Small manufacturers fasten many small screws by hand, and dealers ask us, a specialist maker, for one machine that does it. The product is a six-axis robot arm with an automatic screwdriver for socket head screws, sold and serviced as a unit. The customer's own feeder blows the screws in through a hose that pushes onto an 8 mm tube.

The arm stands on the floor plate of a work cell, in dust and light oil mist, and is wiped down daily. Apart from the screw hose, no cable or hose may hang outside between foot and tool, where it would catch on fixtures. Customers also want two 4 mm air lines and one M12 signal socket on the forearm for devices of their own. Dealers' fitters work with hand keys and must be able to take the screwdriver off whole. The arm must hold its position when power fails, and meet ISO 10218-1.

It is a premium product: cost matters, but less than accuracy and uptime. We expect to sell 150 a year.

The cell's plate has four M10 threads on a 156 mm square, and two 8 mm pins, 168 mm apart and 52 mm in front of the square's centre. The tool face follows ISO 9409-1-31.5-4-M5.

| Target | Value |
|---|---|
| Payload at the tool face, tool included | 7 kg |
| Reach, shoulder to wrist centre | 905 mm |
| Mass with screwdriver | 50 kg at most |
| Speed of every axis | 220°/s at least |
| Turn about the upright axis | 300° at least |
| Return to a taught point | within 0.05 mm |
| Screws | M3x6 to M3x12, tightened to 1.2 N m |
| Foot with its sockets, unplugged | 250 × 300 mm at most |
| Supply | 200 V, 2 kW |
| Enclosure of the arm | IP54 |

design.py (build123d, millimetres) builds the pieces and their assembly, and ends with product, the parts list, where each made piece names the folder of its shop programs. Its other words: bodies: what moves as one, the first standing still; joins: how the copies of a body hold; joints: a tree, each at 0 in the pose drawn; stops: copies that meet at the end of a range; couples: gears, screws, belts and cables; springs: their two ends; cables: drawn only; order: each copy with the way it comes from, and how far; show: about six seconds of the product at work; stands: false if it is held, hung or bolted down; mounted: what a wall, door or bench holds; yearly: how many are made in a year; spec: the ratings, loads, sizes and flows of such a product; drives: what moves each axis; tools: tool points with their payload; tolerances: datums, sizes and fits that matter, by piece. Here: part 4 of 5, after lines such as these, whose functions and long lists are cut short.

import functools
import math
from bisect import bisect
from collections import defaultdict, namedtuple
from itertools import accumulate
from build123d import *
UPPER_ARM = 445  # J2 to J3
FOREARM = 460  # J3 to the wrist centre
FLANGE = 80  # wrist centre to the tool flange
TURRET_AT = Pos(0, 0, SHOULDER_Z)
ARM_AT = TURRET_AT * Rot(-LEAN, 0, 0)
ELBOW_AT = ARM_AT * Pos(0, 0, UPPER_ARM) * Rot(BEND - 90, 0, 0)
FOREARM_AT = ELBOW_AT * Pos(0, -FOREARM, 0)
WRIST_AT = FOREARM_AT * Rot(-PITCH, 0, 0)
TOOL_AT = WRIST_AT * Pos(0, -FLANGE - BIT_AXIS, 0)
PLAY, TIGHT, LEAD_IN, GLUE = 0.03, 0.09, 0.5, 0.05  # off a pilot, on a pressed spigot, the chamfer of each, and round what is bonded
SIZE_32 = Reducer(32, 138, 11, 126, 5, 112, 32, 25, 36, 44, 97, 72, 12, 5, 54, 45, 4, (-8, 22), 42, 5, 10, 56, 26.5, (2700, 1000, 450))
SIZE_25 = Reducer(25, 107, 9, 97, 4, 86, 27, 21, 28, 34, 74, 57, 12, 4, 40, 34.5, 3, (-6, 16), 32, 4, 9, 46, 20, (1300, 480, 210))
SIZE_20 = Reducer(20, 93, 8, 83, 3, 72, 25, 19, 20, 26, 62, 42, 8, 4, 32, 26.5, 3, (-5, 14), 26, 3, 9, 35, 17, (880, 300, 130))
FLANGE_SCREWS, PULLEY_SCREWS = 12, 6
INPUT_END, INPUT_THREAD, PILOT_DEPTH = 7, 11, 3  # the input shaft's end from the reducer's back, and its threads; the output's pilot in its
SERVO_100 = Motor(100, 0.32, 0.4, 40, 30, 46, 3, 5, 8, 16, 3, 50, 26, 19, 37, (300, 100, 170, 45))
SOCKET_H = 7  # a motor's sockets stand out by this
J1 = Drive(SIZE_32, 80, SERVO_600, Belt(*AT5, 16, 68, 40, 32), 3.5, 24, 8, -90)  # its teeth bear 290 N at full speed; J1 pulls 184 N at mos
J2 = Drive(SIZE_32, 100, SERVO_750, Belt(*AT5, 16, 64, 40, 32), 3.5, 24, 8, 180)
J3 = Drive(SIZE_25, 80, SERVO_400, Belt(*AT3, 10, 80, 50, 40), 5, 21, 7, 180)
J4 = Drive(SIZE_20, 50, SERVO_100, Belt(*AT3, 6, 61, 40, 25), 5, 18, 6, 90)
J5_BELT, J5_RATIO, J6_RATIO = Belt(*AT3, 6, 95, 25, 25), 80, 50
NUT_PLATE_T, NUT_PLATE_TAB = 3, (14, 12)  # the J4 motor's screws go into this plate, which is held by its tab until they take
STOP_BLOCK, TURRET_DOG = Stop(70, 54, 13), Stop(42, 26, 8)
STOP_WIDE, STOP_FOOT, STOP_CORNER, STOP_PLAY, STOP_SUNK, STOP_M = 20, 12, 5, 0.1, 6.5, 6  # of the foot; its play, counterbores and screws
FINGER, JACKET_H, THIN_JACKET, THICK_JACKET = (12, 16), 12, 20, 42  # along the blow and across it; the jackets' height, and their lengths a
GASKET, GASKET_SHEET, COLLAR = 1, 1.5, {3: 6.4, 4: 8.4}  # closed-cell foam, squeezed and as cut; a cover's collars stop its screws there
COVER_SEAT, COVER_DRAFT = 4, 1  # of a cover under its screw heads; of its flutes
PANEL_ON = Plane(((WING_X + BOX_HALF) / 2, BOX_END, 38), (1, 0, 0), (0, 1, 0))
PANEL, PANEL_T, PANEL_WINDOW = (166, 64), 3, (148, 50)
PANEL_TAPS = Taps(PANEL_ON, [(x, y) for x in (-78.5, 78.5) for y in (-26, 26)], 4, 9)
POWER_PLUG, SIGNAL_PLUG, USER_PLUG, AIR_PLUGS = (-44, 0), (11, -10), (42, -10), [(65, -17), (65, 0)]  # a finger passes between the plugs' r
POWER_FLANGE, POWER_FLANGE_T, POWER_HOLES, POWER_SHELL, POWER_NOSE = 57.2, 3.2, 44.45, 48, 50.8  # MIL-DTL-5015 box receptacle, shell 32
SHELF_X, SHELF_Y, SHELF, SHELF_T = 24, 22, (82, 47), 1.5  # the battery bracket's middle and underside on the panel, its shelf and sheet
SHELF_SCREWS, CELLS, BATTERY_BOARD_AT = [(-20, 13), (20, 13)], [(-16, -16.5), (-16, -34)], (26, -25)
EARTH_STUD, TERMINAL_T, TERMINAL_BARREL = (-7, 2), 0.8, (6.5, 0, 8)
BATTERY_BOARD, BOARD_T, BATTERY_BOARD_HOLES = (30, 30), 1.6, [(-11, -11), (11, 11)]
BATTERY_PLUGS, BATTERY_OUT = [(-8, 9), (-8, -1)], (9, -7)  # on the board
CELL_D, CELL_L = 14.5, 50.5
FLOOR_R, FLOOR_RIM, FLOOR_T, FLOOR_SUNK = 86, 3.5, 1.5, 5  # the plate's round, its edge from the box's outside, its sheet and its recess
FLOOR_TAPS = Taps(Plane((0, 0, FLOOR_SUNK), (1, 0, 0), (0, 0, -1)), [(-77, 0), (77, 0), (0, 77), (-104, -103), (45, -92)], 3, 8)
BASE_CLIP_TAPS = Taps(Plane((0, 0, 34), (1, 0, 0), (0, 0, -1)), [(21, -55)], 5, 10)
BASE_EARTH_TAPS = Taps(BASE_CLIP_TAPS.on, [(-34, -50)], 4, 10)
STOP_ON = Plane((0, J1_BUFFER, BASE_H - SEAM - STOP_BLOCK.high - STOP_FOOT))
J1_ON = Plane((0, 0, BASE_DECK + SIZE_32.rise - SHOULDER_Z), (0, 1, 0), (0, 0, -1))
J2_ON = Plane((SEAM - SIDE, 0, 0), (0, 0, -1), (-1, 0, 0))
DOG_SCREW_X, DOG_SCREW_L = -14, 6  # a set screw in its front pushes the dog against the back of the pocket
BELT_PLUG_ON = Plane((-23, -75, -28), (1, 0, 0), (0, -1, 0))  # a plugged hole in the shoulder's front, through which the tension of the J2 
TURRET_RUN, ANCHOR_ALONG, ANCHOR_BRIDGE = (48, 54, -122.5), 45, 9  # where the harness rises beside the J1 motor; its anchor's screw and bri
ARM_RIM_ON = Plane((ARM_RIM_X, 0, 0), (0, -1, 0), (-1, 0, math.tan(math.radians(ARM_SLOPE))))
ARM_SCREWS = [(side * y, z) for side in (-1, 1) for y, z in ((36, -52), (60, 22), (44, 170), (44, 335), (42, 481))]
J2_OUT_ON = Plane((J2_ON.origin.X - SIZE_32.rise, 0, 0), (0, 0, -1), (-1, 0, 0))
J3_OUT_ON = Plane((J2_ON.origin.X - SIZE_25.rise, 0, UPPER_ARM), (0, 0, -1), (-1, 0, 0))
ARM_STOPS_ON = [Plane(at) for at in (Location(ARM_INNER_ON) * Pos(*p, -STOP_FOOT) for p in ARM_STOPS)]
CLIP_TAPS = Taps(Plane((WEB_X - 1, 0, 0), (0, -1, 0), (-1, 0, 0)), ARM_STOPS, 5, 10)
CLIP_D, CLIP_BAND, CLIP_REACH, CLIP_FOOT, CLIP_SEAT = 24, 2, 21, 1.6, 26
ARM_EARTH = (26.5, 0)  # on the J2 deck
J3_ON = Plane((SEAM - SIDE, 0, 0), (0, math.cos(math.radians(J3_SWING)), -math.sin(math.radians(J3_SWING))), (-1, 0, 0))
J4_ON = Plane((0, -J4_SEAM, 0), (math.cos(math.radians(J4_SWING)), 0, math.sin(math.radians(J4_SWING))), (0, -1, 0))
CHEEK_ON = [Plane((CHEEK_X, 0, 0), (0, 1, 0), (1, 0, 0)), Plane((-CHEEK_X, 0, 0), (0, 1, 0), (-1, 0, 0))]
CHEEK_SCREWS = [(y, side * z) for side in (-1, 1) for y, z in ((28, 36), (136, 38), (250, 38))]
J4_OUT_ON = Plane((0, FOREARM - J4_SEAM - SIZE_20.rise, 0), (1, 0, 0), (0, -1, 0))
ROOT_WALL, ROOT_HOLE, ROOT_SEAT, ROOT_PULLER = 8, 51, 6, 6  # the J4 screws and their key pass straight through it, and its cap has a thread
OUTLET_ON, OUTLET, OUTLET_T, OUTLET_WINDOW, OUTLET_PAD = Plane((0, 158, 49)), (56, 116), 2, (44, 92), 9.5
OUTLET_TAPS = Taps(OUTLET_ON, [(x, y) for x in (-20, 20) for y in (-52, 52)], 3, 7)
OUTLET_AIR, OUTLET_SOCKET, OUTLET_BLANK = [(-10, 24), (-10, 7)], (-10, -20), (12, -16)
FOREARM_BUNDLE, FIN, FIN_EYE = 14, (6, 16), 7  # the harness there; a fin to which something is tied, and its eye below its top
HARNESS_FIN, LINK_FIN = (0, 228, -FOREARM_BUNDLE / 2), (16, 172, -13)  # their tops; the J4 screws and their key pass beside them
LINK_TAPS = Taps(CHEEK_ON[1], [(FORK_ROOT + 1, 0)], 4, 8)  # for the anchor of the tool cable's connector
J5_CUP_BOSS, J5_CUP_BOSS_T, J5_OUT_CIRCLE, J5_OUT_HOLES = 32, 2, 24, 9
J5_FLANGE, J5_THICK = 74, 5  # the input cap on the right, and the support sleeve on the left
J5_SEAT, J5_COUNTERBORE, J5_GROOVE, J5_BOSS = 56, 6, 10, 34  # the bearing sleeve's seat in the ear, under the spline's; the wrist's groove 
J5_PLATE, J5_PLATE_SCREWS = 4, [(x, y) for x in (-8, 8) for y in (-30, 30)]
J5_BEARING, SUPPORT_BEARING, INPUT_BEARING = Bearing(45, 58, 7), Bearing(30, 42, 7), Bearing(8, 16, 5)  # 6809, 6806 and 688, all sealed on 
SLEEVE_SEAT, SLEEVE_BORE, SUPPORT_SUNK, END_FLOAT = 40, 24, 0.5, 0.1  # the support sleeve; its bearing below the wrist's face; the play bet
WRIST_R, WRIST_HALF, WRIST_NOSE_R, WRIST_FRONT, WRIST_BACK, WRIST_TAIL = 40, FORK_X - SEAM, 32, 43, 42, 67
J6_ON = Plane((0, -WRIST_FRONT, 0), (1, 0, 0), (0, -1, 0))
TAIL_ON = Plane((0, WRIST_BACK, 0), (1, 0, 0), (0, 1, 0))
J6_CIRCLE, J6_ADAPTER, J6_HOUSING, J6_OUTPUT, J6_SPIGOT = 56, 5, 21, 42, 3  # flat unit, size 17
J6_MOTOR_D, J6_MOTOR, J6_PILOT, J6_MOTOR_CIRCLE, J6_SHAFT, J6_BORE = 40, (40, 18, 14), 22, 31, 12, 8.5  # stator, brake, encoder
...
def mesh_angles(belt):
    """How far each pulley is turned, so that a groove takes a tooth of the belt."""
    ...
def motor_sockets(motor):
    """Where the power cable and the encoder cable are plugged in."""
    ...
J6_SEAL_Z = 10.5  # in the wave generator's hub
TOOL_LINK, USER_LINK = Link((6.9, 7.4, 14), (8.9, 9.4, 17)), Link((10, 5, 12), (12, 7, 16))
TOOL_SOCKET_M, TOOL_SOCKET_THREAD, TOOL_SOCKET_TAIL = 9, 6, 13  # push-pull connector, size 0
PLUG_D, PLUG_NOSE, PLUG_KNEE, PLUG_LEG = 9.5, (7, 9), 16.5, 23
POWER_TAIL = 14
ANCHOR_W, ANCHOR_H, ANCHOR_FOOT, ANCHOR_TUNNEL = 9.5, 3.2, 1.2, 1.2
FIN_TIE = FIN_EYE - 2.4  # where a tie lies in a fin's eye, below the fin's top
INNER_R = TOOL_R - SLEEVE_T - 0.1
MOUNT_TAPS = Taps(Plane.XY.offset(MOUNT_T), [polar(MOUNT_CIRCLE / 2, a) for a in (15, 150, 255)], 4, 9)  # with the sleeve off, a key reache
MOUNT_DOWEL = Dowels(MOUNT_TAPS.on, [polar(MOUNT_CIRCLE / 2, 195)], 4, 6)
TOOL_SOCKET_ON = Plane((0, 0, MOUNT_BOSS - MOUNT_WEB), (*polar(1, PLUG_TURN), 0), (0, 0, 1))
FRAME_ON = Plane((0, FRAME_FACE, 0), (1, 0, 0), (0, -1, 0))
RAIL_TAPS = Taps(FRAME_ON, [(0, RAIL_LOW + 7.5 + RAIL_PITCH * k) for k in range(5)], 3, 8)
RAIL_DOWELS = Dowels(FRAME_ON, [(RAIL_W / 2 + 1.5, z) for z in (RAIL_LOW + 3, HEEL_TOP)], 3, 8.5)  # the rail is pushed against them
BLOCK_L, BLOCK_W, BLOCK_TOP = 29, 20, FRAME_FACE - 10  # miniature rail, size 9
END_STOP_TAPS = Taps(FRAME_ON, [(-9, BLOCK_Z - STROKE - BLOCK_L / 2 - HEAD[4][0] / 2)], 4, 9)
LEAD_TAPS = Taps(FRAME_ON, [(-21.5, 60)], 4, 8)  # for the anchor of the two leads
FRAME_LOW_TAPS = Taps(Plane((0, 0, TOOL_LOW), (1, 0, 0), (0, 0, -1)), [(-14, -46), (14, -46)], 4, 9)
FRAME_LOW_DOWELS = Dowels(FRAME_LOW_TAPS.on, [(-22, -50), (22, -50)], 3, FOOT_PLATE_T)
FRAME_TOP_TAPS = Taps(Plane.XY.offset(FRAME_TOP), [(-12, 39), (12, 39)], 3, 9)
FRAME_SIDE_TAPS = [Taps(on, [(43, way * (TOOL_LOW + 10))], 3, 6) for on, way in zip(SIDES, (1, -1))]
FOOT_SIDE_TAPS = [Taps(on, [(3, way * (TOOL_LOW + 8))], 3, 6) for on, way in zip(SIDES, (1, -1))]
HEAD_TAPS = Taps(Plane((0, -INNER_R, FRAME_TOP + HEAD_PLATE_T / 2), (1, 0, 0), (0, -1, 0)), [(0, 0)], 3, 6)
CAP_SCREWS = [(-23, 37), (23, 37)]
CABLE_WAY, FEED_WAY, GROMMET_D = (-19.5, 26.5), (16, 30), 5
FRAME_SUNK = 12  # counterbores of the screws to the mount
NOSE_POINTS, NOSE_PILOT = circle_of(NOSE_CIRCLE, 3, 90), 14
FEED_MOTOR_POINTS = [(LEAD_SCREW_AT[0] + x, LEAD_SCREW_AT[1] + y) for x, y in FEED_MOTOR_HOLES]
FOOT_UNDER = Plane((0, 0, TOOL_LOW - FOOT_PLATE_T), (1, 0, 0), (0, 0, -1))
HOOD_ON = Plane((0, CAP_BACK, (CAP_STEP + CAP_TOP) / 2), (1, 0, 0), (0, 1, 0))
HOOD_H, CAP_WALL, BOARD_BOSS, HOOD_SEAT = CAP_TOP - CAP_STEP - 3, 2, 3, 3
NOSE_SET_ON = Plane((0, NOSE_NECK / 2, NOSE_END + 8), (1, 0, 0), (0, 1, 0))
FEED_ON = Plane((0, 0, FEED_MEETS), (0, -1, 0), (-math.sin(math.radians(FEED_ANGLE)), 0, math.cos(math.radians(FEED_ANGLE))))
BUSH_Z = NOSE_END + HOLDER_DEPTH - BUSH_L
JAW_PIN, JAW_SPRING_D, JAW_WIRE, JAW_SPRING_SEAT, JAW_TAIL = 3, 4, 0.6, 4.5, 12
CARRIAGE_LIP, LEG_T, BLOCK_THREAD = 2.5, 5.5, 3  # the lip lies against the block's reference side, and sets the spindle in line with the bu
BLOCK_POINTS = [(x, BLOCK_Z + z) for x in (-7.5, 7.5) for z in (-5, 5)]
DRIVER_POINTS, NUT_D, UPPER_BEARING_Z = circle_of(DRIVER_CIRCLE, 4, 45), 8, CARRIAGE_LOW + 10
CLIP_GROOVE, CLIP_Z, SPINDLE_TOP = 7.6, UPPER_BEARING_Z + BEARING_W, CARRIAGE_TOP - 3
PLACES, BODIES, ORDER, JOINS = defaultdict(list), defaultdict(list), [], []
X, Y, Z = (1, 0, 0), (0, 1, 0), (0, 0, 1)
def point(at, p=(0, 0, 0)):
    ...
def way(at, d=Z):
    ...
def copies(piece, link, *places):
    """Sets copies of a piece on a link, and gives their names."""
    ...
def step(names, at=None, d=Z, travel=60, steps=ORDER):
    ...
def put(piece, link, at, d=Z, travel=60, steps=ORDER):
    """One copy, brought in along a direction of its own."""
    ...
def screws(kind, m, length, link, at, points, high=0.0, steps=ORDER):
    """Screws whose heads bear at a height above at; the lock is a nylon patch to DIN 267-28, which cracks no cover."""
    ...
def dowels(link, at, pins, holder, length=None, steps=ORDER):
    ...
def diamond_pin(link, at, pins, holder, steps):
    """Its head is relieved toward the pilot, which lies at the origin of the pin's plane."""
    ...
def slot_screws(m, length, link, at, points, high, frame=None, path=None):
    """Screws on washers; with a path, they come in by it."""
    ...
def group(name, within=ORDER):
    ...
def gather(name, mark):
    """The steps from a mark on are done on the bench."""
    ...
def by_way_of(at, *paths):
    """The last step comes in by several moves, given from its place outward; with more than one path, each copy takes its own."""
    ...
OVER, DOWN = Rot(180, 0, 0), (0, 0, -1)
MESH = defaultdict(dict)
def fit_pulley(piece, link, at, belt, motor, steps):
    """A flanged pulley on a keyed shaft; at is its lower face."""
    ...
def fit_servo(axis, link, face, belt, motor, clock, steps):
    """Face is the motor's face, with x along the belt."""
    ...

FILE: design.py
class HollowAxis:
    """The drive of J1, J2, J3 or J4: a reducer in its link, with pulleys, bracket, motor, belt and cable tube."""

    def __init__(self, name, drive, link, at, other, out_at):
        self.name, self.drive, self.link, self.at, self.other, self.out_at = name, drive, link, at, other, out_at
        self.back = at * Pos(0, 0, -drive.reducer.depth) * OVER
        self.turn, self.high = self.back * Rot(0, 0, mesh_angles(drive.belt)[0]), drive.legs + drive.plate

    def reducer(self):
        name, link, at, reducer = self.name, self.link, self.at, self.drive.reducer
        steps = group(f"{name} reducer")
        unit = copies(f"{name} reducer housing", link, at) + copies(f"{name} reducer output", self.other, self.out_at * Pos(0, 0, -reducer.rise))
        unit += copies(f"{name} reducer wave generator", f"{name} input", self.turn * OVER * Pos(0, 0, reducer.depth))
        step(unit + copies(f"{name} reducer oil seal", link, at * Pos(0, 0, reducer.rise - PILOT_DEPTH - 5)), steps=steps)
        dowels(link, at, flange_dowel(flipped(Plane.XY), reducer), unit[0], steps=steps)
        put(f"O-ring size {reducer.size}", link, at * Pos(0, 0, 0.6), DOWN, reducer.depth + 12, steps)
        MESH[name]["large"] = put(f"Reducer pulley size {reducer.size}", f"{name} input", self.turn * Pos(0, 0, self.drive.low), Z, 10, steps)
        screws("Cap", reducer.in_m, {32: 25, 25: 20, 20: 12}[reducer.size], f"{name} input", self.turn, circle_of(reducer.in_circle, PULLEY_SCREWS), self.drive.low + pulley_length(self.drive.belt), steps)
        step([f"@{name} reducer"], at, Z, 75)
        screws("Cap", reducer.m, 20 if reducer.m == 5 else 16, link, at, flange_taps(at, reducer).points, reducer.thick)
        MESH[name] |= {"unit": unit, "input": self.back}

    def bracket(self):
        put(f"{self.name} motor bracket", self.link, self.back, Z, 170)

    def feet(self, frame=None, path=None):
        """They are tightened with the belt drawn to its tension."""
        reducer = self.drive.reducer
        slot_screws(reducer.foot_m, {5: 40, 4: 35}[reducer.foot_m], self.link, self.back, foot_points(reducer), self.high, frame, path)

    def motor(self, with_pulley=True):
        name, drive = self.name, self.drive
        steps = group(f"{name} motor")
        self.shaft = fit_servo(name, self.link, self.back * Pos(centre_distance(drive.belt), 0, self.high), drive.belt, drive.motor, drive.clock, steps)
        if with_pulley:
            self.motor_pulley(steps)
        step([f"@{name} motor"], self.back, Z, 170)

    def motor_pulley(self, steps=ORDER):
        name, drive = self.name, self.drive
        MESH[name]["small"] = fit_pulley(f"{name} motor pulley", f"{name} rotor", self.shaft * Pos(0, 0, drive.low - self.high), drive.belt, drive.motor, steps)

    def motor_screws(self, opening=None):
        """With an opening beside the motor, each screw comes in from there and along the motor's flank."""
        motor, points = self.drive.motor, motor_points(self.drive)
        screws("Cap", motor.m, 14 if motor.m == 3 else 16, self.link, self.back, points, self.high + motor.flange)
        if opening:
            out = (self.back.inverse() * Pos(self.back.position + Vector(opening))).position
            by_way_of(self.back, *([(0, 0, 5 * motor.m), (-1, math.copysign(2.5 * motor.m, y), 0), (12 - x, 0, 0), out] for x, y in points))

    def belt(self):
        return copies(f"{self.name} belt", self.link, self.back * Pos(0, 0, self.drive.low + 1.5))

    def hang_belt(self):
        """On the bench the belt is hung over the motor's pulley; it then goes down over the plain one together with the bracket, which is slid in."""
        ORDER.append({"put": self.belt(), "in_place": "wound"})

    def tube(self):
        put(f"Cable tube size {self.drive.reducer.size}", self.other, self.out_at, Z, 95)

    def whole(self):
        self.reducer()
        mark = len(ORDER)
        for stage in (self.bracket, self.motor, self.motor_screws, self.hang_belt):
            stage()
        gather(f"{self.name} motor on its bracket", mark)
        step([f"@{self.name} motor on its bracket"], self.back, Z, 170)
        self.feet()
        self.tube()


def fit_output(link, at, reducer):
    screws("Cap", reducer.out_m, 20 if reducer.out_m == 5 else 16, link, at, output_holes(reducer), reducer.deck)


def fit_cover(name, link, at, points, m=4):
    put(f"{name} gasket", link, at, Z, 130)
    put(f"{name} cover", link, at, Z, 130)
    screws("Cap", m, 12, link, at, points, GASKET + COVER_SEAT)


def fit_bearing(piece, outer_link, inner_link, at, steps=ORDER, d=Z):
    return step(copies(f"{piece} outer ring", outer_link, at) + copies(f"{piece} inner ring", inner_link, at), at, d, 30, steps)


def fit_anchor(link, at):
    put("Tie anchor", link, at, Z, 10)
    screws("Button", 4, 8, link, at, [(0, 0)], ANCHOR_FOOT)


def fit_stop(piece, link, at, stop, jacket=None, steps=ORDER):
    name = put(piece, link, at, Z, STOP_FOOT + 2, steps)
    screws("Cap", STOP_M, 16, link, at, stop_taps(None, stop).points, STOP_FOOT - STOP_SUNK, steps)
    if jacket:
        JOINS.append([put(jacket, link, at * Pos(0, 0, STOP_FOOT + stop.high - JACKET_H), Z, JACKET_H + 2, steps), name, "glue"])


def fit_socket(piece, link, at, points, steps, thick=PANEL_T):
    """A socket goes through its panel, and its own nut is run on from behind."""
    step(copies(piece, link, *(at * Pos(x, y, thick) for x, y in points)), at, Z, 30, steps)
    step(copies(f"{piece} nut", link, *(at * Pos(x, y, 0) * OVER for x, y in points)), at, DOWN, 30, steps)


# turret, with the drives of J1 and J2; each motor gets its bracket and belt on the bench, and the three go in through the cover's opening
put("Turret", "turret", TURRET_AT)
j1 = HollowAxis("J1", J1, "turret", TURRET_AT * Location(J1_ON), "base", Location(J1_OUT_ON))
j1.reducer()
mark = len(ORDER)
j1.bracket()
j1.motor(with_pulley=False)
j1.motor_screws()
j1.motor_pulley()
j1.hang_belt()
ANCHOR_AT = j1.back * Pos(*anchor_points(J1)[0], j1.high) * Rot(0, 0, -RUN_ANGLE)
TIE_BELOW = TURRET_AT.position.Z + TURRET_RUN[2] - ANCHOR_AT.position.Z - ANCHOR_TUNNEL
fit_anchor("turret", ANCHOR_AT)
gather("J1 motor on its bracket", mark)
step(["@J1 motor on its bracket"])
by_way_of(TURRET_AT, [(0, 0, 20), (12, -12, 20), (24, -8, 6), (140, -6, 60)])
ORDER[-1]["turn"] = {"at": point(j1.back, (bracket_sizes(J1)[0], 0, 0)), "axis": X, "angle": 20}  # it is set down on its heels, with the belt round the plain pulley, and rocked flat
j1.feet(TURRET_AT, [(0, 0, 70), (170, 0, 0)])
j1.tube()
for on in TURRET_KEY_WAYS:
    screws("Set", 8, 6, "turret", TURRET_AT * Location(on), [(0, 0)], -KEY_WAY_SUNK)
HollowAxis("J2", J2, "turret", TURRET_AT * Location(J2_ON), "upper arm", ARM_AT * Location(J2_OUT_ON)).whole()
screws("Set", 8, 6, "turret", TURRET_AT * Location(BELT_PLUG_ON), [(0, 0)], -KEY_WAY_SUNK / 2)
fit_stop("Turret dog", "turret", TURRET_AT * Location(DOG_ON), TURRET_DOG)
screws("Set", 6, DOG_SCREW_L, "turret", TURRET_AT * Location(DOG_SCREW_ON), [(0, 0)])

# base
steps = group("base")
put("Base", "base", Location(), steps=steps)
fit_stop("Stop block", "base", Location(STOP_ON), STOP_BLOCK, "Thin stop jacket", steps)
diamond_pin("base", Location(), output_dowel(J1_OUT_ON, SIZE_32), "Base-1", steps)
step(["@base"], Location(), DOWN)
fit_output("base", Location(J1_OUT_ON), SIZE_32)

PANEL_AT = Location(PANEL_ON)
SHELF_AT = PANEL_AT * Location(Plane((SHELF_X, SHELF_Y - SHELF_T, 0), (1, 0, 0), (0, -1, 0)))
BATTERY_AT = SHELF_AT * Pos(*BATTERY_BOARD_AT, 3)
steps = group("panel")
put("Connector panel", "base", PANEL_AT, steps=steps)
EARTH_AT = PANEL_AT * Pos(*EARTH_STUD) * OVER
TERMINALS_AT = {"panel": EARTH_AT * Pos(0, 0, 3.2), "base": spots(BASE_EARTH_TAPS.on, BASE_EARTH_TAPS.points)[0] * Rot(0, 0, 180),
                "upper arm": ARM_AT * Location(J2_DECK_ON) * Pos(*ARM_EARTH) * Rot(0, 0, 90)}
screws("Button", 4, 12, "base", PANEL_AT, [EARTH_STUD], PANEL_T, steps)
for piece, at in (("Nut M4", EARTH_AT), ("Ring terminal", TERMINALS_AT["panel"]), ("Nut M4", TERMINALS_AT["panel"] * Pos(0, 0, TERMINAL_T))):
    put(piece, "base", at, Z, 12, steps)
put("Power socket", "base", PANEL_AT * Pos(*POWER_PLUG, PANEL_T), Z, 30, steps)
screws("Button", 4, 8, "base", PANEL_AT, POWER_SCREWS, PANEL_T + POWER_FLANGE_T, steps)
fit_socket("Signal socket", "base", PANEL_AT, [SIGNAL_PLUG], steps)
fit_socket("User socket", "base", PANEL_AT, [USER_PLUG], steps)
fit_socket("Air fitting", "base", PANEL_AT, AIR_PLUGS, steps)
put("Battery bracket", "base", PANEL_AT * Pos(SHELF_X, 0), DOWN, steps=steps)
screws("Button", 3, 8, "base", PANEL_AT, SHELF_POINTS, PANEL_T, steps)
step(copies("Nut M3", "base", *(PANEL_AT * Pos(x, y, -SHELF_T) * OVER for x, y in SHELF_POINTS)), PANEL_AT, DOWN, 6, steps)
step(copies("Board spacer", "base", *(BATTERY_AT * Pos(x, y, -3) for x, y in BATTERY_BOARD_HOLES)), SHELF_AT, Z, 3, steps)
steps.append({"put": copies("Battery board", "base", BATTERY_AT), "path": [way(BATTERY_AT, move) for move in ((0, 0, 2), (0, -40, 0))]})
screws("Button", 3, 10, "base", BATTERY_AT * Pos(0, 0, -3 - SHELF_T) * OVER, [(x, -y) for x, y in BATTERY_BOARD_HOLES], steps=steps)
step(copies("Nut M3", "base", *(BATTERY_AT * Pos(x, y, BOARD_T) for x, y in BATTERY_BOARD_HOLES)), SHELF_AT, Z, 5, steps)
for place, tied in zip(CELLS, TIES):
    cell = put("Backup cell", "base", SHELF_AT * Pos(*place, CELL_D / 2) * Rot(0, 90, 0), (0, -1, 0), 45, steps)
    steps.append({"put": copies("Cable tie", "base", SHELF_AT * Pos(*tied, CELL_D / 2) * Location(Plane.YZ)), "in_place": "tied"})
    JOINS += [[steps[-1]["put"][0], other, "tie"] for other in (cell, "Battery bracket-1")]

# upper arm
steps = group("upper arm")
put("Upper arm", "upper arm", ARM_AT, steps=steps)
for on, reducer in ARM_SEATS:
    diamond_pin("upper arm", ARM_AT, output_dowel(on, reducer), "Upper arm-1", steps)
for on, jacket in zip(ARM_STOPS_ON, ("Thick stop jacket", "Thin stop jacket")):
    fit_stop("Stop block", "upper arm", ARM_AT * Location(on), STOP_BLOCK, jacket, steps)
step(["@upper arm"], ARM_AT, (-1, 0, 0))
fit_output("upper arm", ARM_AT * Location(J2_OUT_ON), SIZE_32)

# elbow, with the drives of J3 and J4
mark = len(ORDER)
put("Elbow", "elbow", ELBOW_AT, X)
j4 = HollowAxis("J4", J4, "elbow", ELBOW_AT * Location(J4_ON), "forearm", FOREARM_AT * Location(J4_OUT_ON))
j4.reducer()
step(j4.belt())
by_way_of(ELBOW_AT, [(0, 50, 0), (160, 0, 0)])
j4.bracket()
by_way_of(ELBOW_AT, [(0, 50, 0), (160, 0, 0)])
screws("Cap", SIZE_20.foot_m, 30, "elbow", j4.back, foot_points(SIZE_20), j4.high)
by_way_of(ELBOW_AT, [(0, 35, 0), (160, 0, 0)])
for on in ELBOW_KEY_WAYS:
    screws("Set", 6, 6, "elbow", ELBOW_AT * Location(on), [(0, 0)], -KEY_WAY_SUNK)
j3 = HollowAxis("J3", J3, "elbow", ELBOW_AT * Location(J3_ON), "upper arm", ARM_AT * Location(J3_OUT_ON))
j3.whole()
put("J4 nut plate", "elbow", j4.back * Pos(centre_distance(J4.belt), 0, J4.legs - NUT_PLATE_T), Y, 90)
j4.motor()  # slid in, its pulley drops into the slack belt
by_way_of(ELBOW_AT, [(0, 21, 0), (40, 0, 0), (110, -18, -6)])
j4.motor_screws(way(ELBOW_AT, (160, 0, -60)))  # they lock the belt's tension; with only the cover off, a straight key reaches all four
j4.tube()
POST_AT = j3.back * spots(POST_TAPS.on, POST_TAPS.points)[0] * Rot(0, 0, 180 + math.degrees(math.atan2(*POST_TAPS.points[0][::-1])))
put("Harness post", "elbow", POST_AT, Z, 130)
screws("Button", 4, 8, "elbow", POST_AT, [(0, 0)], POST_T)
gather("elbow", mark)
step(["@elbow"], ELBOW_AT, X)
fit_output("upper arm", ARM_AT * Location(J3_OUT_ON), SIZE_25)

# forearm, wrist and J5
steps = group("forearm")
put("Forearm", "forearm", FOREARM_AT, steps=steps)
diamond_pin("forearm", FOREARM_AT, output_dowel(J4_OUT_ON, SIZE_20), "Forearm-1", steps)
dowels("forearm", FOREARM_AT, J5_DOWEL, "Forearm-1", steps=steps)
step(["@forearm"], FOREARM_AT, (0, -1, 0))
fit_output("forearm", FOREARM_AT * Location(J4_OUT_ON), SIZE_20)
ORDER[-1]["travel"] = FOREARM - 50
JOINS.append([put("Root cap", "forearm", FOREARM_AT * Location(ROOT_ON), Z, 130), "Forearm-1", "press"])
screws("Set", ROOT_PULLER, 6, "forearm", FOREARM_AT * Location(ROOT_ON), [(0, 0)])
RIGHT_AT, LEFT_AT = (FOREARM_AT * Location(on) for on in CHEEK_ON)
WRIST_RIGHT, WRIST_LEFT = (WRIST_AT * Location(on) for on in WRIST_SIDES)
TAIL_AT, steps = WRIST_AT * Location(TAIL_ON), group("wrist")
put("Wrist body", "wrist", WRIST_AT, steps=steps)
dowels("wrist", WRIST_AT, J6_DOWEL, "Wrist body-1", J6_DOWEL_LENGTH, steps)
main_bearing = fit_bearing("J5 bearing", "wrist", "forearm", WRIST_RIGHT * Pos(0, 0, -J5_GROOVE), steps)
support = fit_bearing("Support bearing", "wrist", "forearm", WRIST_LEFT * Pos(0, 0, -SUPPORT_SUNK - SUPPORT_BEARING.width), steps)
JOINS += [[main_bearing[0], "Wrist body-1", "press"], [support[0], "Wrist body-1", "press"]]
step(["@wrist"], WRIST_AT, (0, -1, 0), 110)
JOINS.append([support[1], put("Support sleeve", "forearm", LEFT_AT, Z, 30), "glue"])  # a weak retaining compound, so that both sleeves can be drawn
screws("Cap", 3, 12, "forearm", LEFT_AT, SUPPORT_POINTS, J5_THICK)
JOINS.append([main_bearing[1], put("J5 bearing sleeve", "forearm", RIGHT_AT, Z, 30), "glue"])
JOINS.append([fit_bearing("J5 input bearing", "wrist", "J5 input", RIGHT_AT * Pos(0, 0, INPUT_BEARING_Z[0]))[0], "Wrist body-1", "press"])
dowels("wrist", WRIST_AT, J5_OUT_DOWEL, "Wrist body-1")
J5_UNIT = [put("J5 circular spline", "forearm", RIGHT_AT, Z, 30), put("J5 flexspline", "wrist", WRIST_RIGHT * Pos(0, 0, -J5_CUP_Z), Z, 30)]
screws("Button", 4, 10, "wrist", WRIST_RIGHT, J5_OUT_POINTS, J5_CUP_BOSS_T)
J5_TURN, steps = RIGHT_AT * Rot(0, 0, mesh_angles(J5_BELT)[0]), group("J5 input")
put("J5 input shaft", "J5 input", J5_TURN, steps=steps)
J5_UNIT.append(put("J5 wave generator", "J5 input", J5_TURN, Z, 25, steps))
screws("Button", 3, 6, "J5 input", J5_TURN * Pos(0, 0, J5_DISC_Z) * OVER, J5_CAM_POINTS, steps=steps)
JOINS.append([fit_bearing("J5 input bearing", "forearm", "J5 input", RIGHT_AT * Pos(0, 0, INPUT_BEARING_Z[1]), steps)[1], "J5 input shaft-1", "press"])
step(["@J5 input"], RIGHT_AT, Z, 30)
put("J5 input cap", "forearm", RIGHT_AT, Z, 30)
screws("Button", 3, 16, "forearm", RIGHT_AT, J5_POINTS, J5_THICK)
put("J5 key", "J5 input", J5_TURN * Location(J5_KEY_ON), Z, 5)
large = fit_pulley("J5 reducer pulley", "J5 input", J5_TURN * Pos(0, 0, J5_PULLEY_Z), J5_BELT, J5_INPUT, ORDER)
steps, J5_FACE = group("J5 motor"), RIGHT_AT * Pos(J5_MOTOR_Y, 0, 0) * OVER
shaft = fit_servo("J5", "forearm", J5_FACE, J5_BELT, SERVO_100, 0, steps)
put("J5 motor plate", "forearm", J5_FACE * OVER, Z, 20, steps)
screws("Cap", 3, 10, "forearm", J5_FACE, circle_of(SERVO_100.circle, 4, 45), SERVO_100.flange, steps)
small = fit_pulley("J5 motor pulley", "J5 rotor", shaft * Pos(0, 0, -SERVO_100.reach), J5_BELT, SERVO_100, steps)
step(["@J5 motor"], RIGHT_AT, Z, 110)
slot_screws(3, 10, "forearm", RIGHT_AT, J5_PLATE_TAPS.points, J5_PLATE)

ORDER.append({"put": copies("J5 belt", "forearm", RIGHT_AT * Pos(0, 0, J5_PULLEY_Z + 1.5)), "in_place": "wound"})  # with the plate slid in, round the motor's pulley first and then over the plain one
MESH["J5"] |= {"unit": J5_UNIT, "small": small, "large": large, "input": RIGHT_AT * OVER}

# J6, built on the bench and pushed into the wrist
J6_AT = WRIST_AT * Location(J6_ON)
J6_FACE, J6_GEAR, FLANGE_AT = J6_AT * Pos(0, 0, -J6_SPIGOT), J6_AT * Pos(0, 0, J6_ADAPTER), J6_AT * Pos(0, 0, FLANGE - WRIST_FRONT)
steps = group("J6 drive")
J6_SERVO = copies("J6 servo stator", "wrist", J6_FACE) + copies("J6 servo rotor", "J6 rotor", J6_FACE)
step(J6_SERVO + copies("J6 servo brake", "wrist", J6_FACE * Pos(0, 0, -J6_MOTOR[0])) + copies("J6 servo encoder", "wrist", J6_FACE * Pos(0, 0, -sum(J6_MOTOR[:2]))), steps=steps)
put("J6 motor adapter", "wrist", J6_AT, Z, 30, steps)
screws("Cap", 3, 10, "wrist", J6_AT, J6_MOTOR_POINTS, J6_ADAPTER - 2, steps)
JOINS.append([put("J6 shaft seal", "wrist", J6_AT * Pos(0, 0, 1 + J6_SHAFT_SEAL) * OVER, DOWN, 20, steps), "J6 motor adapter-1", "press"])  # the lips of both seals point to the grease
put("O-ring of J6", "wrist", J6_GEAR * Pos(0, 0, 0.6), Z, 20, steps)
J6_UNIT = copies("J6 reducer housing", "wrist", J6_GEAR) + copies("J6 reducer output", "flange", J6_GEAR) + copies("J6 reducer wave generator", "J6 rotor", J6_GEAR)
step(J6_UNIT + copies("J6 reducer tube seal", "J6 rotor", J6_GEAR * Pos(0, 0, J6_SEAL_Z + J6_TUBE_SEAL[1]) * OVER), J6_AT, Z, 20, steps)
JOINS.append([J6_UNIT[2], J6_SERVO[1], "glue"])  # a weak retaining compound seals the seat; the flat carries the torque
pinned = group("tool flange", steps)  # the flange lies on the anvil while its pin is pressed in
diamond_pin("flange", FLANGE_AT, FLANGE_DOWEL, put("Tool flange", "flange", FLANGE_AT, steps=pinned), pinned)
step(["@tool flange"], FLANGE_AT, Z, 10, steps)
screws("Cap", 3, 12, "flange", FLANGE_AT, FLANGE_POINTS, -3.5, steps)
LEAD_TUBE_AT, SLIP_RING_AT = FLANGE_AT * Pos(0, 0, -LEAD_TUBE_SEAT - LEAD_TUBE_L), J6_FACE * Pos(0, 0, SLIP_RING_SUNK - sum(J6_MOTOR))
JOINS.append([put("Lead tube", "flange", LEAD_TUBE_AT, DOWN, LEAD_TUBE_L + 10, steps), "Tool flange-1", "glue"])
JOINS.append([put("Slip ring sleeve", "flange", LEAD_TUBE_AT, DOWN, 20, steps), "Lead tube-1", "press"])
slip_ring = step(copies("Slip ring stator", "wrist", SLIP_RING_AT) + copies("Slip ring rotor", "flange", SLIP_RING_AT), J6_AT, DOWN, 24, steps)
JOINS.append([slip_ring[1], "Slip ring sleeve-1", "press"])
screws("Cap", 2, 6, "wrist", SLIP_RING_AT * OVER, SLIP_RING_SCREWS, SLIP_RING_SUNK + SLIP_RING_FLANGE, steps)
step(["@J6 drive"], J6_AT, Z, 100)
screws("Cap", 3, 35, "wrist", J6_GEAR, J6_TAPS.points, J6_HOUSING)

# the harness is drawn in, plugged to the motors and held in every link
CLIPS_AT = [("base", spots(BASE_CLIP_TAPS.on, BASE_CLIP_TAPS.points)[0] * Rot(0, 0, 180)),
            *(("upper arm", ARM_AT * at * Rot(0, 0, turn)) for at, turn in zip(spots(CLIP_TAPS.on, CLIP_TAPS.points), (180, 0)))]
for link, at in CLIPS_AT:
    put("Harness clip", link, at)
    screws("Cap", 5, 10, link, at, [(0, 0)], CLIP_FOOT)
for piece, link, at, eye in (("Turret harness tie", "turret", ANCHOR_AT * Pos(-ANCHOR_BRIDGE, 0, ANCHOR_TUNNEL + TIE_BELOW) * Location(Plane.YZ), "Tie anchor-1"),
                             ("Elbow harness tie", "elbow", POST_AT * Pos(POST_REACH + POST_BUNDLE / 2, 0, 2 * POST_T + 2) * Rot(0, 0, -90), "Harness post-1"),
                             ("Forearm harness tie", "forearm", FOREARM_AT * Pos(*HARNESS_FIN[:2]) * Location(Plane.XZ), "Forearm-1"),
                             ("Wrist harness tie", "wrist", TAIL_AT * Pos(1 - J6_MOTOR_D / 2 - 2, 0, 2) * Rot(0, 0, 90), "J6 servo encoder-1")):
    ORDER.append({"put": copies(piece, link, at), "in_place": "tied"})
    JOINS.append([f"{piece}-1", eye, "tie"])
for link in ("base", "upper arm"):  # each on a spot that is masked from the paint
    put("Ring terminal", link, TERMINALS_AT[link])
    screws("Button", 4, 8, link, TERMINALS_AT[link], [(0, 0)], TERMINAL_T)

# panels and covers; floor plate, panel, outlet plate, wrist cover, both J5 flanges, the J6 motor and the tool flange are bedded on sealant, which is not drawn
put("Wrist cover", "wrist", TAIL_AT)
by_way_of(WRIST_AT, [(0, 5, 0), (0, 0, -100)])
screws("Cap", 3, 12, "wrist", TAIL_AT, TAIL_TAPS.points, GASKET + COVER_SEAT)  # driven with J5 turned square
by_way_of(TAIL_AT, *[[(0, 0, 31), (0, 100, 0)]] * 2, [(0, 0, 12.5), (-2.5, -9, 0), (0, -80, -45)])
step(["@panel"], PANEL_AT)
screws("Button", 4, 10, "base", PANEL_AT, PANEL_TAPS.points, PANEL_T)
put("Floor plate", "base", Location(FLOOR_TAPS.on))
screws("Button", 3, 8, "base", Location(FLOOR_TAPS.on), FLOOR_TAPS.points, FLOOR_T)
OUTLET_AT, steps = FOREARM_AT * Location(OUTLET_ON), group("outlets")
put("Outlet plate", "forearm", OUTLET_AT, steps=steps)
fit_socket("Air fitting", "forearm", OUTLET_AT, OUTLET_AIR, steps, OUTLET_T)
fit_socket("User socket", "forearm", OUTLET_AT, [OUTLET_SOCKET], steps, OUTLET_T)
fit_socket("Blanking plug", "forearm", OUTLET_AT, [OUTLET_BLANK], steps, OUTLET_T)
step(["@outlets"], OUTLET_AT, Z, 20)
screws("Button", 3, 8, "forearm", OUTLET_AT, OUTLET_TAPS.points, OUTLET_T)
LINK_ANCHOR_AT = LEFT_AT * Pos(*LINK_TAPS.points[0])
fit_anchor("forearm", LINK_ANCHOR_AT)
LINKS_AT = {"Tool": LINK_ANCHOR_AT * Pos(-3, 0, ANCHOR_H + TOOL_LINK.socket[0] / 2) * Rot(0, 90, 0),
            "User": FOREARM_AT * Pos(LINK_FIN) * Rot(0, 0, 90) * Pos(FIN[1] / 2, 0, USER_LINK.socket[0] / 2) * Rot(0, 90, 0)}
for (name, at), tie_at, eye, comes in zip(LINKS_AT.items(), (LINK_ANCHOR_AT * Pos(-ANCHOR_BRIDGE, 0, ANCHOR_TUNNEL), FOREARM_AT * Pos(LINK_FIN) * Rot(0, 0, 90) * Pos(0, 0, -FIN_TIE)),
                                          ("Tie anchor-2", "Forearm-1"), ((-1, 0, 0), Y)):
    socket_half = put(f"{name} cable socket", "forearm", at, comes, 50)
    ORDER.append({"put": copies(f"{name} cable tie", "forearm", tie_at), "in_place": "tied"})
    JOINS += [[f"{name} cable tie-1", other, "tie"] for other in (socket_half, eye)]
    put(f"{name} cable plug", "forearm", at, Z, 10)
for at, tip_screw in ((RIGHT_AT, 20), (LEFT_AT, 16)):
    fit_cover("Forearm", "forearm", at, CHEEK_SCREWS, 3)
    screws("Cap", 3, tip_screw, "forearm", at, [TIP_SCREW], J5_THICK + COVER_SEAT)
fit_cover("Elbow", "elbow", ELBOW_AT * Location(ELBOW_RIM_ON), ELBOW_TAPS.points)
fit_cover("Arm", "upper arm", ARM_AT * Location(ARM_RIM_ON), ARM_SCREWS)
fit_cover("Turret", "turret", TURRET_AT * Location(TURRET_RIM_ON), TURRET_TAPS.points)

# screwdriver: built and tried on the bench; it comes off the arm whole, by its sleeve's five screws, three more and a plug
on_tool = lambda on: TOOL_AT * Location(on)
steps = group("mount")
JOINS.append([put("Tool mount", "flange", FLANGE_AT, steps=steps), put("Diamond pin", "flange", FLANGE_AT * Pos(*ISO_PIN_AT), DOWN, 15, steps), "press"])
dowels("flange", FLANGE_AT, MOUNT_DOWEL, "Tool mount-1", steps=steps)
SOCKET_AT = FLANGE_AT * Location(TOOL_SOCKET_ON)
fit_socket("Tool socket", "flange", SOCKET_AT * OVER * Pos(0, 0, -MOUNT_WEB), [(0, 0)], steps, MOUNT_WEB)
step(["@mount"], FLANGE_AT, Z, 20)
screws("Cap", 5, 16, "flange", FLANGE_AT, ISO_POINTS, 9)
FRAME_AT, mark = on_tool(FRAME_ON), len(ORDER)
put("Tool frame", "flange", TOOL_AT)
for pins in (RAIL_DOWELS, FRAME_LOW_DOWELS):
    dowels("flange", TOOL_AT, pins, "Tool frame-1")
screws("Cap", 4, 8, "flange", FRAME_AT, END_STOP_TAPS.points)
LEAD_ANCHOR_AT = FRAME_AT * Pos(*LEAD_TAPS.points[0]) * Rot(0, 0, -90)
fit_anchor("flange", LEAD_ANCHOR_AT)
step(copies("Guide rail", "flange", FRAME_AT) + copies("Guide block", "carriage", FRAME_AT * Pos(0, BLOCK_Z, 0)), FRAME_AT, Z, 20)
screws("Cap", 3, 8, "flange", FRAME_AT, RAIL_TAPS.points[:3], 3)
screws("Cap", 3, 8, "flange", FRAME_AT, RAIL_TAPS.points[3:], 3)
ORDER[-1]["aside"] = {"Guide block-1": way(TOOL_AT, (0, 0, -STROKE))}

steps = group("carriage")
put("Carriage", "carriage", TOOL_AT, steps=steps)
lower = fit_bearing("Spindle bearing", "carriage", "spindle", TOOL_AT * Pos(0, 0, CARRIAGE_LOW), steps, DOWN)
put("Spindle", "spindle", TOOL_AT, DOWN, 30, steps)  # a tube through the empty upper seat backs the lower inner ring
upper = fit_bearing("Spindle bearing", "carriage", "spindle", TOOL_AT * Pos(0, 0, UPPER_BEARING_Z), steps)  # pressed on both rings at once, with carriage and spindle's nose on the anvil
JOINS += [[inner, "Spindle-1", "press"] for _, inner in (lower, upper)]  # the outer rings slide in, and lie on the two sides of the carriage's shoulder
JOINS.append([put("Bit magnet", "spindle", TOOL_AT * Pos(0, 0, SPINDLE_END + BIT_SOCKET), DOWN, 15, steps), "Spindle-1", "glue"])
steps.append({"put": copies("Spindle circlip", "spindle", TOOL_AT * Pos(0, 0, CLIP_Z)), "in_place": "opened"})
JOINS.append([put("Lead screw nut", "carriage", TOOL_AT * Pos(*LEAD_SCREW_AT, CARRIAGE_LOW), DOWN, 20, steps), "Carriage-1", "glue"])
step(["@carriage"], FRAME_AT, Z, 30)
screws("Cap", 3, 8, "carriage", FRAME_AT, BLOCK_POINTS, FRAME_FACE - BLOCK_TOP + LEG_T)  # tightened now, with the lip pressed against the block
DRIVER_AT = TOOL_AT * Pos(0, 0, CARRIAGE_TOP)
DRIVER = step(copies("Spindle servo case", "carriage", DRIVER_AT) + copies("Spindle servo shaft", "spindle", DRIVER_AT), DRIVER_AT, Z, 15)
screws("Cap", 3, 25, "carriage", TOOL_AT * Pos(0, 0, CARRIAGE_LOW) * OVER, DRIVER_POINTS)

steps = group("foot")
put("Foot plate", "flange", TOOL_AT, steps=steps)
FEED_AT = TOOL_AT * Pos(*LEAD_SCREW_AT, TOOL_LOW)
FEED = step(copies("Feed servo case", "flange", FEED_AT) + copies("Lead screw", "feed screw", FEED_AT), TOOL_AT, Z, 20, steps)
screws("Button", 3, 10, "flange", on_tool(FOOT_UNDER), [(x, -y) for x, y in FEED_MOTOR_POINTS], steps=steps)  # finally tightened from outside, at full stroke, where the nut centres the lead screw
put("Nose", "flange", TOOL_AT, DOWN, 10, steps)
screws("Cap", 3, 25, "flange", TOOL_AT, NOSE_POINTS[1:], TOOL_LOW + FOOT_LIP, steps)
screws("Cap", 3, 12, "flange", TOOL_AT, NOSE_POINTS[:1], TOOL_LOW, steps)
step(["@foot"], TOOL_AT, DOWN, 90)
screws("Button", 4, 12, "flange", on_tool(FOOT_UNDER), FRAME_LOW_TAPS.points)
JOINS.append([put("Driver bit", "spindle", TOOL_AT * Pos(0, 0, SPINDLE_END + BIT_SOCKET), DOWN, BIT_L), "Bit magnet-1", "magnet"])

steps = group("nosepiece")
put("Jaw holder", "flange", TOOL_AT, steps=steps)
JOINS.append([put("Bit bush", "flange", TOOL_AT * Pos(0, 0, BUSH_Z), Z, 15, steps), "Jaw holder-1", "press"])
JOINS.append([put("Feed tube", "flange", on_tool(FEED_ON) * Pos(0, 0, FEED_SEAT), Z, 20, steps), "Jaw holder-1", "glue"])
JAWS = {"rear jaw": TOOL_AT, "front jaw": TOOL_AT * Rot(0, 0, 180)}
for link, at in JAWS.items():
    put("Jaw spring", "flange", at * Pos(0, JAW_SPRING_SEAT, JAW_SPRING_Z) * Rot(-90, 0, 0), Z, 15, steps)
    put("Jaw", link, at, Y, 20, steps)
    JOINS.append([put("Dowel 3x20", "flange", at * Pos(-10, *JAW_PIVOT) * Rot(0, 90, 0), Z, 25, steps), "Jaw holder-1", "press"])
step(["@nosepiece"], TOOL_AT, DOWN, 30)
screws("Set", 4, 4, "flange", on_tool(NOSE_SET_ON), [(0, 0)], 4 + (HOLDER_SPIGOT - PLAY - NOSE_NECK) / 2)

for piece, link, at, eye in (("Frame tie", "flange", LEAD_ANCHOR_AT * Pos(-ANCHOR_BRIDGE, 0, ANCHOR_TUNNEL), "Tie anchor-3"),
                             ("Spindle servo tie", "carriage", TOOL_AT * Pos(0, 0, DRIVER_TIE_Z) * Rot(0, 0, DRIVER_TURN), DRIVER[0])):
    ORDER.append({"put": copies(piece, link, at), "in_place": "tied"})
    JOINS.append([f"{piece}-1", eye, "tie"])
put("Head plate", "flange", TOOL_AT, Z, 100)
screws("Button", 3, 16, "flange", TOOL_AT, FRAME_TOP_TAPS.points, FRAME_TOP + HEAD_PLATE_T)
put("Grommet", "flange", TOOL_AT * Pos(*FEED_WAY, FRAME_TOP + HEAD_PLATE_T), Z, 15)
put("Tool cap", "flange", TOOL_AT, Z, 90)
screws("Cap", 3, 12, "flange", TOOL_AT, CAP_SCREWS, FRAME_TOP + HEAD_PLATE_T + 6)
HOOD_AT = on_tool(HOOD_ON)
put("Tool board", "flange", HOOD_AT * Pos(0, 0, BOARD_BOSS), Z, 20)
put("Board hood", "flange", HOOD_AT, Z, 20)
step(copies("Tapping screw", "flange", *(HOOD_AT * Pos(x, y, BOARD_BOSS + BOARD_T + HOOD_SEAT) for x, y in TOOL_BOARD_HOLES)), HOOD_AT, Z, 20)
gather("screwdriver", mark)
step(["@screwdriver"], FLANGE_AT, Z, 30)
screws("Cap", 4, 16, "flange", FRAME_AT, MOUNT_TAPS.points, -FRAME_SUNK)
ORDER[-1]["travel"] = 70
PLUG_AT = SOCKET_AT * Pos(0, 0, TOOL_SOCKET_THREAD)
put("Tool plug", "flange", PLUG_AT)
by_way_of(TOOL_AT, [(0, -PLUG_NOSE[1] - 0.5, 0), (-50, 0, 0)])
put("Tool sleeve", "flange", TOOL_AT, (0, -1, 0), 90)
for taps in (*FRAME_SIDE_TAPS, *FOOT_SIDE_TAPS, HEAD_TAPS):
    screws("Button", 3, 6, "flange", on_tool(taps.on), taps.points, TOOL_R - INNER_R)


# ================================================================ cables
# Supply, from the controller's cabinet, which holds the six servo amplifiers and the stop button's contactor:
#   200 V three-phase, switched, one amplifier a motor; 24 V 3 A for the brakes, which close when it drops;
#   5 V 0.9 A for the encoders, backed by two 3.6 V cells through the battery board; 24 V for the screwdriver (2.6 A rated, 5.8 A peak), behind an electronic fuse of 6 A.
# Power socket, 23 A contacts -> the phases of J1 (600 W, 12 A peak) and J2 (750 W, 14 A peak), in 0.75 mm2, and the protective earth: 7 of 7
# Power socket, 13 A contacts -> the phases of J3 (400 W, 8 A peak, 0.5 mm2) and of J4, J5 and J6 (100 W, 3.3 A peak each, 0.25 mm2), six brakes and the tool's 24 V: 26 of 28
# Signal socket -> encoder cable (5 V, backup, serial pair) -> each of the six encoders; it takes the backup from the battery board, and it carries the tool's CAN pair
# Tool cable (24 V in 0.5 mm2, CAN) -> connector on the left cheek -> slip ring in J6 (five rings of 2 A each way, two for CAN) -> socket in the tool mount -> tool board
# Tool board -> spindle servo (4.5 A peak, 0.5 mm2, behind the board's 6.3 A fuse) and feed servo (behind 1.5 A), each with its own driver; the three plugs differ in pitch
# Earth contact -> stud on the panel, screw in the base, screw in the upper arm, and the earth core of each motor, which bonds its link
# User socket -> connector in the forearm -> its mate on the forearm; two air fittings -> their mates
# Inside the arm a cable is a set of loose, fine-stranded cores in a greased sleeve, as in all hollow joints; it is drawn as one
# Twisting asks 2 mm more length at J1 to J3, which the bends of each span give, and 1 mm at J4 and 0.5 mm at J5, which a bow gives
# To change a belt of J1 to J4, the cables that pass it are unplugged at their motors and at the two connectors in the forearm, and drawn back one by one
# The J6 drive comes out with its slip ring and that one's lead; only to change the slip ring itself are the four crimp contacts pushed out of the tool's socket
# The screw feeder and its blow hose, which is pushed onto the feed tube, belong to the work cell
FRAMES = {"base": Location(), "turret": TURRET_AT, "upper arm": ARM_AT, "elbow": ELBOW_AT, "forearm": FOREARM_AT, "wrist": WRIST_AT, "flange": TOOL_AT, "carriage": TOOL_AT}
CABLES = []


def marks(link, *points):
    return [(link, (FRAMES[link] * Pos(*p)).position) for p in points]


def bends(corners, radius):
    """Link, place and direction at the ends of a line of corners, and round each corner."""
    ways = [(b - a).normalized() for (_, a), (_, b) in zip(corners, corners[1:])]
    lay = [(*corners[0], ways[0])]
    for (link, p), u, v in zip(corners[1:], ways, ways[1:]):
        turn = u.get_angle(v)
        cut, rise = radius * tan(turn / 2), radius / math.cos(math.radians(turn / 2)) - radius
        middle = [(link, p + (v - u).normalized() * rise, (u + v).normalized())] if turn > 45 else []
        lay += [(link, p - u * cut, u), *middle, (link, p + v * cut, v)] if cut > 0.1 else [(link, p, u)]
    return [*lay, (*corners[-1], ways[-1])]


def strand(lay, across, radius, angle):
    """One cable of a bundle, which keeps its place beside the middle line through every bend."""
    out, last = [], lay[0][2]
    for link, p, u in lay:
        if last.get_angle(u) > 0.1:
            across = across.rotate(Axis((0, 0, 0), last.cross(u)), last.get_angle(u))
        out.append((link, p + across.rotate(Axis((0, 0, 0), u), angle) * radius, u))
        last = u
    return out


def branch(start, lead, corners, d):
    """From a point of a strand on, straight by lead and then through corners."""
    link, p, u = start
    return bends([(link, p), (link, p + u * lead), *corners], BEND_RADIUS * d)[1:]


def cable(d, finish, lay):
    CABLES.append({"d": d, "finish": finish, "through": [[link, [round(v, 3) for v in p], [round(v, 4) for v in u]] for link, p, u in lay]})


def plugged(axis, socket, side, straight):
    """The last straight of a cable into a side of a motor's power (0) or encoder (1) socket."""
    mesh, (half_x, half_y, half_z) = MESH[axis], (SOCKET_H / 2, 6 - socket, 7 - 2 * socket)
    end = motor_sockets(mesh["servo"])[socket] + Vector(side[0] * half_x, side[1] * half_y, (side[2] - 1) * half_z)
    return [(mesh["link"], (mesh["face"] * Pos(p)).position) for p in (end + Vector(side) * straight, end)]


BEND_RADIUS, HARNESS_RADIUS = 3.2, (26, 23)  # of one cable, in diameters; of the bundle's middle line, with the thick cables of J1 and J2 and beyond them
BOW, RUN_START = 12, 64  # the bow in the forearm; where the bundle begins, behind its clip in the base
# A loop behind each socket lets the panel be drawn out by 45, which frees the cells: where it leaves the pin's line, its corners, and where it joins the bundle's line.
SLACK = {POWER_PLUG: (120, [(-40, 119, 38), (40, 105, 36)], 74), SIGNAL_PLUG: (125, [(37, 129, 36), (24, 98, 37)], 87), USER_PLUG: (126, [(-21, 130, 46), (-37, 93, 26)], 83)}
SLACK |= dict.fromkeys(AIR_PLUGS, (131, [(-33, 119, 37), (-19, 87, 34)], 78))
BASE_RUN, CLIP_X = (at - CLIP_D / 2 - CLIP_BAND for at in (BASE_CLIP_TAPS.on.origin.Z, CLIP_TAPS.on.origin.X))
RISE = marks("turret", (*TURRET_RUN[:2], -40))
HARNESS = bends([*marks("base", (0, RUN_START, BASE_RUN), (0, 0, BASE_RUN)), *marks("turret", (0, 0, TURRET_RUN[2]), TURRET_RUN), *RISE], HARNESS_RADIUS[0])[:-1]
HARNESS += bends([*RISE, *marks("turret", (*TURRET_RUN[:2], 0), (14, 0, 0)),
                  *marks("upper arm", (-130, 0, 0), *((CLIP_X, side * CLIP_REACH, z + step) for side, (_, z) in zip((1, -1), CLIP_TAPS.points) for step in (-14, 14)), (CLIP_X - 2, 0, UPPER_ARM)),
                  *marks("elbow", (-26, 0, 0), (0, 0, 0)), *marks("forearm", (0, 340, 0), (0, 320, 0), (0, 285, BOW), (0, 250, 0), (0, HARNESS_FIN[1] - 4, 0))], HARNESS_RADIUS[1])[1:]
IN_TURRET, IN_ARM, IN_ELBOW, IN_FOREARM = 10, 17, -11, len(HARNESS)  # how far a cable stays in the bundle
SLOTS = [(0, 0), *((4.7, 360 * k / 7) for k in range(7))], [(9.4 if k < 5 else 8.9, 45 * k) for k in range(8)]  # the inner eight pass J4


def harness(d, finish, plug, pin, slot, leaves, lead, corners):
    """A cable from a pin of a socket in the panel, along the bundle and on through corners."""
    lay = strand(HARNESS, Vector(X), *slot)[:leaves]
    cable(d, finish, from_panel(d, plug, pin, lay[0][1])[:-1] + lay + branch(lay[-1], lead, corners, d))


def from_panel(d, plug, pin, end):
    """The loop from a pin to a point of the base's run."""
    start = (PANEL_AT * Pos(plug[0] + pin[0], plug[1] + pin[1], PANEL_T - SOCKET_TAIL[plug])).position
    (leaves, corners, joins), spread = SLACK[plug], (end - Vector(0, RUN_START, BASE_RUN)) * 0.4
    loop = start, Vector(start.X, leaves, start.Z), *(spread + corner for corner in corners), Vector(end.X, joins, end.Z), end
    return bends([("base", p) for p in loop], BEND_RADIUS * d)


def outlet(at, tail):
    return marks("forearm", *((at[0], OUTLET_ON.origin.Y + at[1], OUTLET_ON.origin.Z + OUTLET_T - tail - below) for below in (18, 0)))


def into_wrist(z, x, y, end):
    """Through the support sleeve, along the J6 motor and round to its back."""
    return marks("forearm", (CHEEK_RUN, 30, z), (CHEEK_RUN, 0, z), (-41, 0, z)) + marks("wrist", (-23, 0, z), (-23, U_TURN, z), (x, U_TURN, y), (x, end, y))


def to_wrist(z, x, y, end):
    """Through the left cheek's window, and in a bow under its cover."""
    return marks("forearm", (CHEEK_RUN, 165, z), (CHEEK_RUN, 90, z + math.copysign(BOW, z))) + into_wrist(z, x, y, end)


def on_part(link, at, *points):
    return [(link, (at * Pos(*p)).position) for p in points]

def link_end(name, link, half, straight):
    """The last straight of a cable into the plug (1) or the socket (-1) of a connector in the forearm."""
    end = link.plug[2] / 2 if half > 0 else -link.socket[2]
    return on_part("forearm", LINKS_AT[name], (0, 0, end + half * straight), (0, 0, end))


CHEEK_RUN = -56.5
J6_BACK, U_TURN = J6_SPIGOT + sum(J6_MOTOR) - WRIST_FRONT, 59
SOCKET_TAIL = {POWER_PLUG: POWER_TAIL, SIGNAL_PLUG: 14, USER_PLUG: 11} | dict.fromkeys(AIR_PLUGS, 10)
POWER, SIGNAL, AIR, PINS, POWER_PINS, (INNER, OUTER) = "orange rubber", "green rubber", "blue plastic", circle_of(13, 8), circle_of(23, 9), SLOTS
LEFT, RIGHT = Y, (0, -1, 0)
harness(5.5, POWER, POWER_PLUG, POWER_PINS[0], OUTER[4], IN_TURRET, 4, plugged("J1", 0, RIGHT, 20))
harness(3.5, SIGNAL, SIGNAL_PLUG, PINS[0], OUTER[2], IN_TURRET, 45, plugged("J1", 1, RIGHT, 20))
harness(5.5, POWER, POWER_PLUG, POWER_PINS[1], OUTER[0], IN_TURRET, 74, plugged("J2", 0, RIGHT, 20))
harness(3.5, SIGNAL, SIGNAL_PLUG, PINS[1], OUTER[1], IN_TURRET, 30, plugged("J2", 1, RIGHT, 42))
harness(4.5, POWER, POWER_PLUG, POWER_PINS[2], OUTER[3], IN_ELBOW, 14, plugged("J3", 0, DOWN, 12))
harness(3.5, SIGNAL, SIGNAL_PLUG, PINS[2], OUTER[5], IN_ELBOW, 80, plugged("J3", 1, X, 16))
harness(3.5, POWER, POWER_PLUG, POWER_PINS[3], OUTER[7], IN_ELBOW, 48, plugged("J4", 0, LEFT, 12))
harness(3.5, SIGNAL, SIGNAL_PLUG, PINS[3], OUTER[6], IN_ELBOW, 88, plugged("J4", 1, X, 18))
harness(3.5, POWER, POWER_PLUG, POWER_PINS[4], INNER[1], IN_FOREARM, 10, plugged("J5", 0, X, 30))
harness(3.5, SIGNAL, SIGNAL_PLUG, PINS[4], INNER[2], IN_FOREARM, 10, plugged("J5", 1, X, 14))
harness(3.5, POWER, POWER_PLUG, POWER_PINS[5], INNER[3], IN_FOREARM, 10, to_wrist(-3.5, *J6_SOCKETS[0], J6_BACK + SOCKET_H))
harness(3, SIGNAL, SIGNAL_PLUG, PINS[5], INNER[4], IN_FOREARM, 10, to_wrist(3.5, *J6_SOCKETS[1], J6_BACK + SOCKET_H))
harness(3.5, "black rubber", POWER_PLUG, POWER_PINS[6], INNER[5], IN_FOREARM, 10, marks("forearm", (CHEEK_RUN, 165, 0)) + link_end("Tool", TOOL_LINK, 1, 20))
harness(4, "grey rubber", USER_PLUG, (0, 0), INNER[0], IN_FOREARM, 10, link_end("User", USER_LINK, 1, 8))
for plug, slot, at in zip(AIR_PLUGS, INNER[6:], OUTLET_AIR):
    harness(4, AIR, plug, (0, 0), slot, IN_FOREARM, 10, outlet(at, 10))


def wire(d, finish, *runs):
    cable(d, finish, bends([mark for run in runs for mark in run], BEND_RADIUS * d))


wire(3.5, "black rubber", link_end("Tool", TOOL_LINK, -1, 8)[::-1], into_wrist(0, 3, 0, J6_BACK - SLIP_RING_SUNK + SLIP_RING_L))
wire(4, "grey rubber", link_end("User", USER_LINK, -1, 12)[::-1], outlet(OUTLET_SOCKET, 11))
for (x, y), (u, v) in zip(CELLS, BATTERY_PLUGS):
    for finish, side in (("red rubber", -1), ("black rubber", 1)):
        wire(1.2, finish, on_part("base", SHELF_AT, (x + CELL_L / 2 - 6, y + side, CELL_D), (x + CELL_L / 2 - 6, y + side, CELL_D + 5.5)), on_part("base", BATTERY_AT, (u, v + side, CELL_D + 2.5), (u, v + side, BOARD_T)))
wire(2, "grey rubber", on_part("base", BATTERY_AT, (*BATTERY_OUT, BOARD_T), (*BATTERY_OUT, 18)), on_part("base", PANEL_AT, (*SIGNAL_PLUG, -24), (*SIGNAL_PLUG, PANEL_T - SOCKET_TAIL[SIGNAL_PLUG])))
EARTH = "yellow rubber"
BARRELS = {name: on_part(name.replace("panel", "base"), at * Pos(TERMINAL_BARREL), (0, 0, above), (0, 0, 0)) for (name, at), above in zip(TERMINALS_AT.items(), (12, 12, 28))}
wire(2.5, EARTH, on_part("base", PANEL_AT, (*POWER_PLUG, PANEL_T - POWER_TAIL), (*POWER_PLUG, -23)), BARRELS["panel"])
wire(2.5, EARTH, on_part("base", PANEL_AT * Pos(POWER_PINS[8]), (*POWER_PLUG, PANEL_T - POWER_TAIL), (*POWER_PLUG, -30)), marks("base", (-28, 112, 39), (-42, 78, 14)), BARRELS["base"])
harness(2, EARTH, POWER_PLUG, POWER_PINS[7], (8.9, 247.5), IN_ARM, 30, BARRELS["upper arm"])

# screwdriver: from the slip ring's rotor to the board, and from there to its two servos
SPINDLE_PLUG, SUPPLY_PLUG, FEED_PLUG = (on_part("flange", HOOD_AT, *((x, TOOL_BOARD[1] / 2 + below, BOARD_BOSS + BOARD_T + 1.6) for below in (-2, 14))) for x in TOOL_PLUGS)
wire(3, "black rubber", on_part("flange", SLIP_RING_AT, (0, 0, LEAD_TUBE_GAP + SLEEVE_L)), on_part("flange", FLANGE_AT, (0, 0, -2), (2.5, 0, 6), (0, 0, 14)), on_part("flange", SOCKET_AT, (0, 0, -TOOL_SOCKET_TAIL)))
(LEAD_X, LEAD_Z), LEAD_Y, LOOP_R = LEAD_TAPS.points[0], FRAME_FACE - ANCHOR_H - TOOL_LEAD / 2 - 0.1, 17.5  # the spindle servo's lead rolls in a loop of five diameters' radius
SUPPLY_X, LOOP_X = LEAD_X - TOOL_LEAD / 2, LEAD_X + TOOL_LEAD / 2
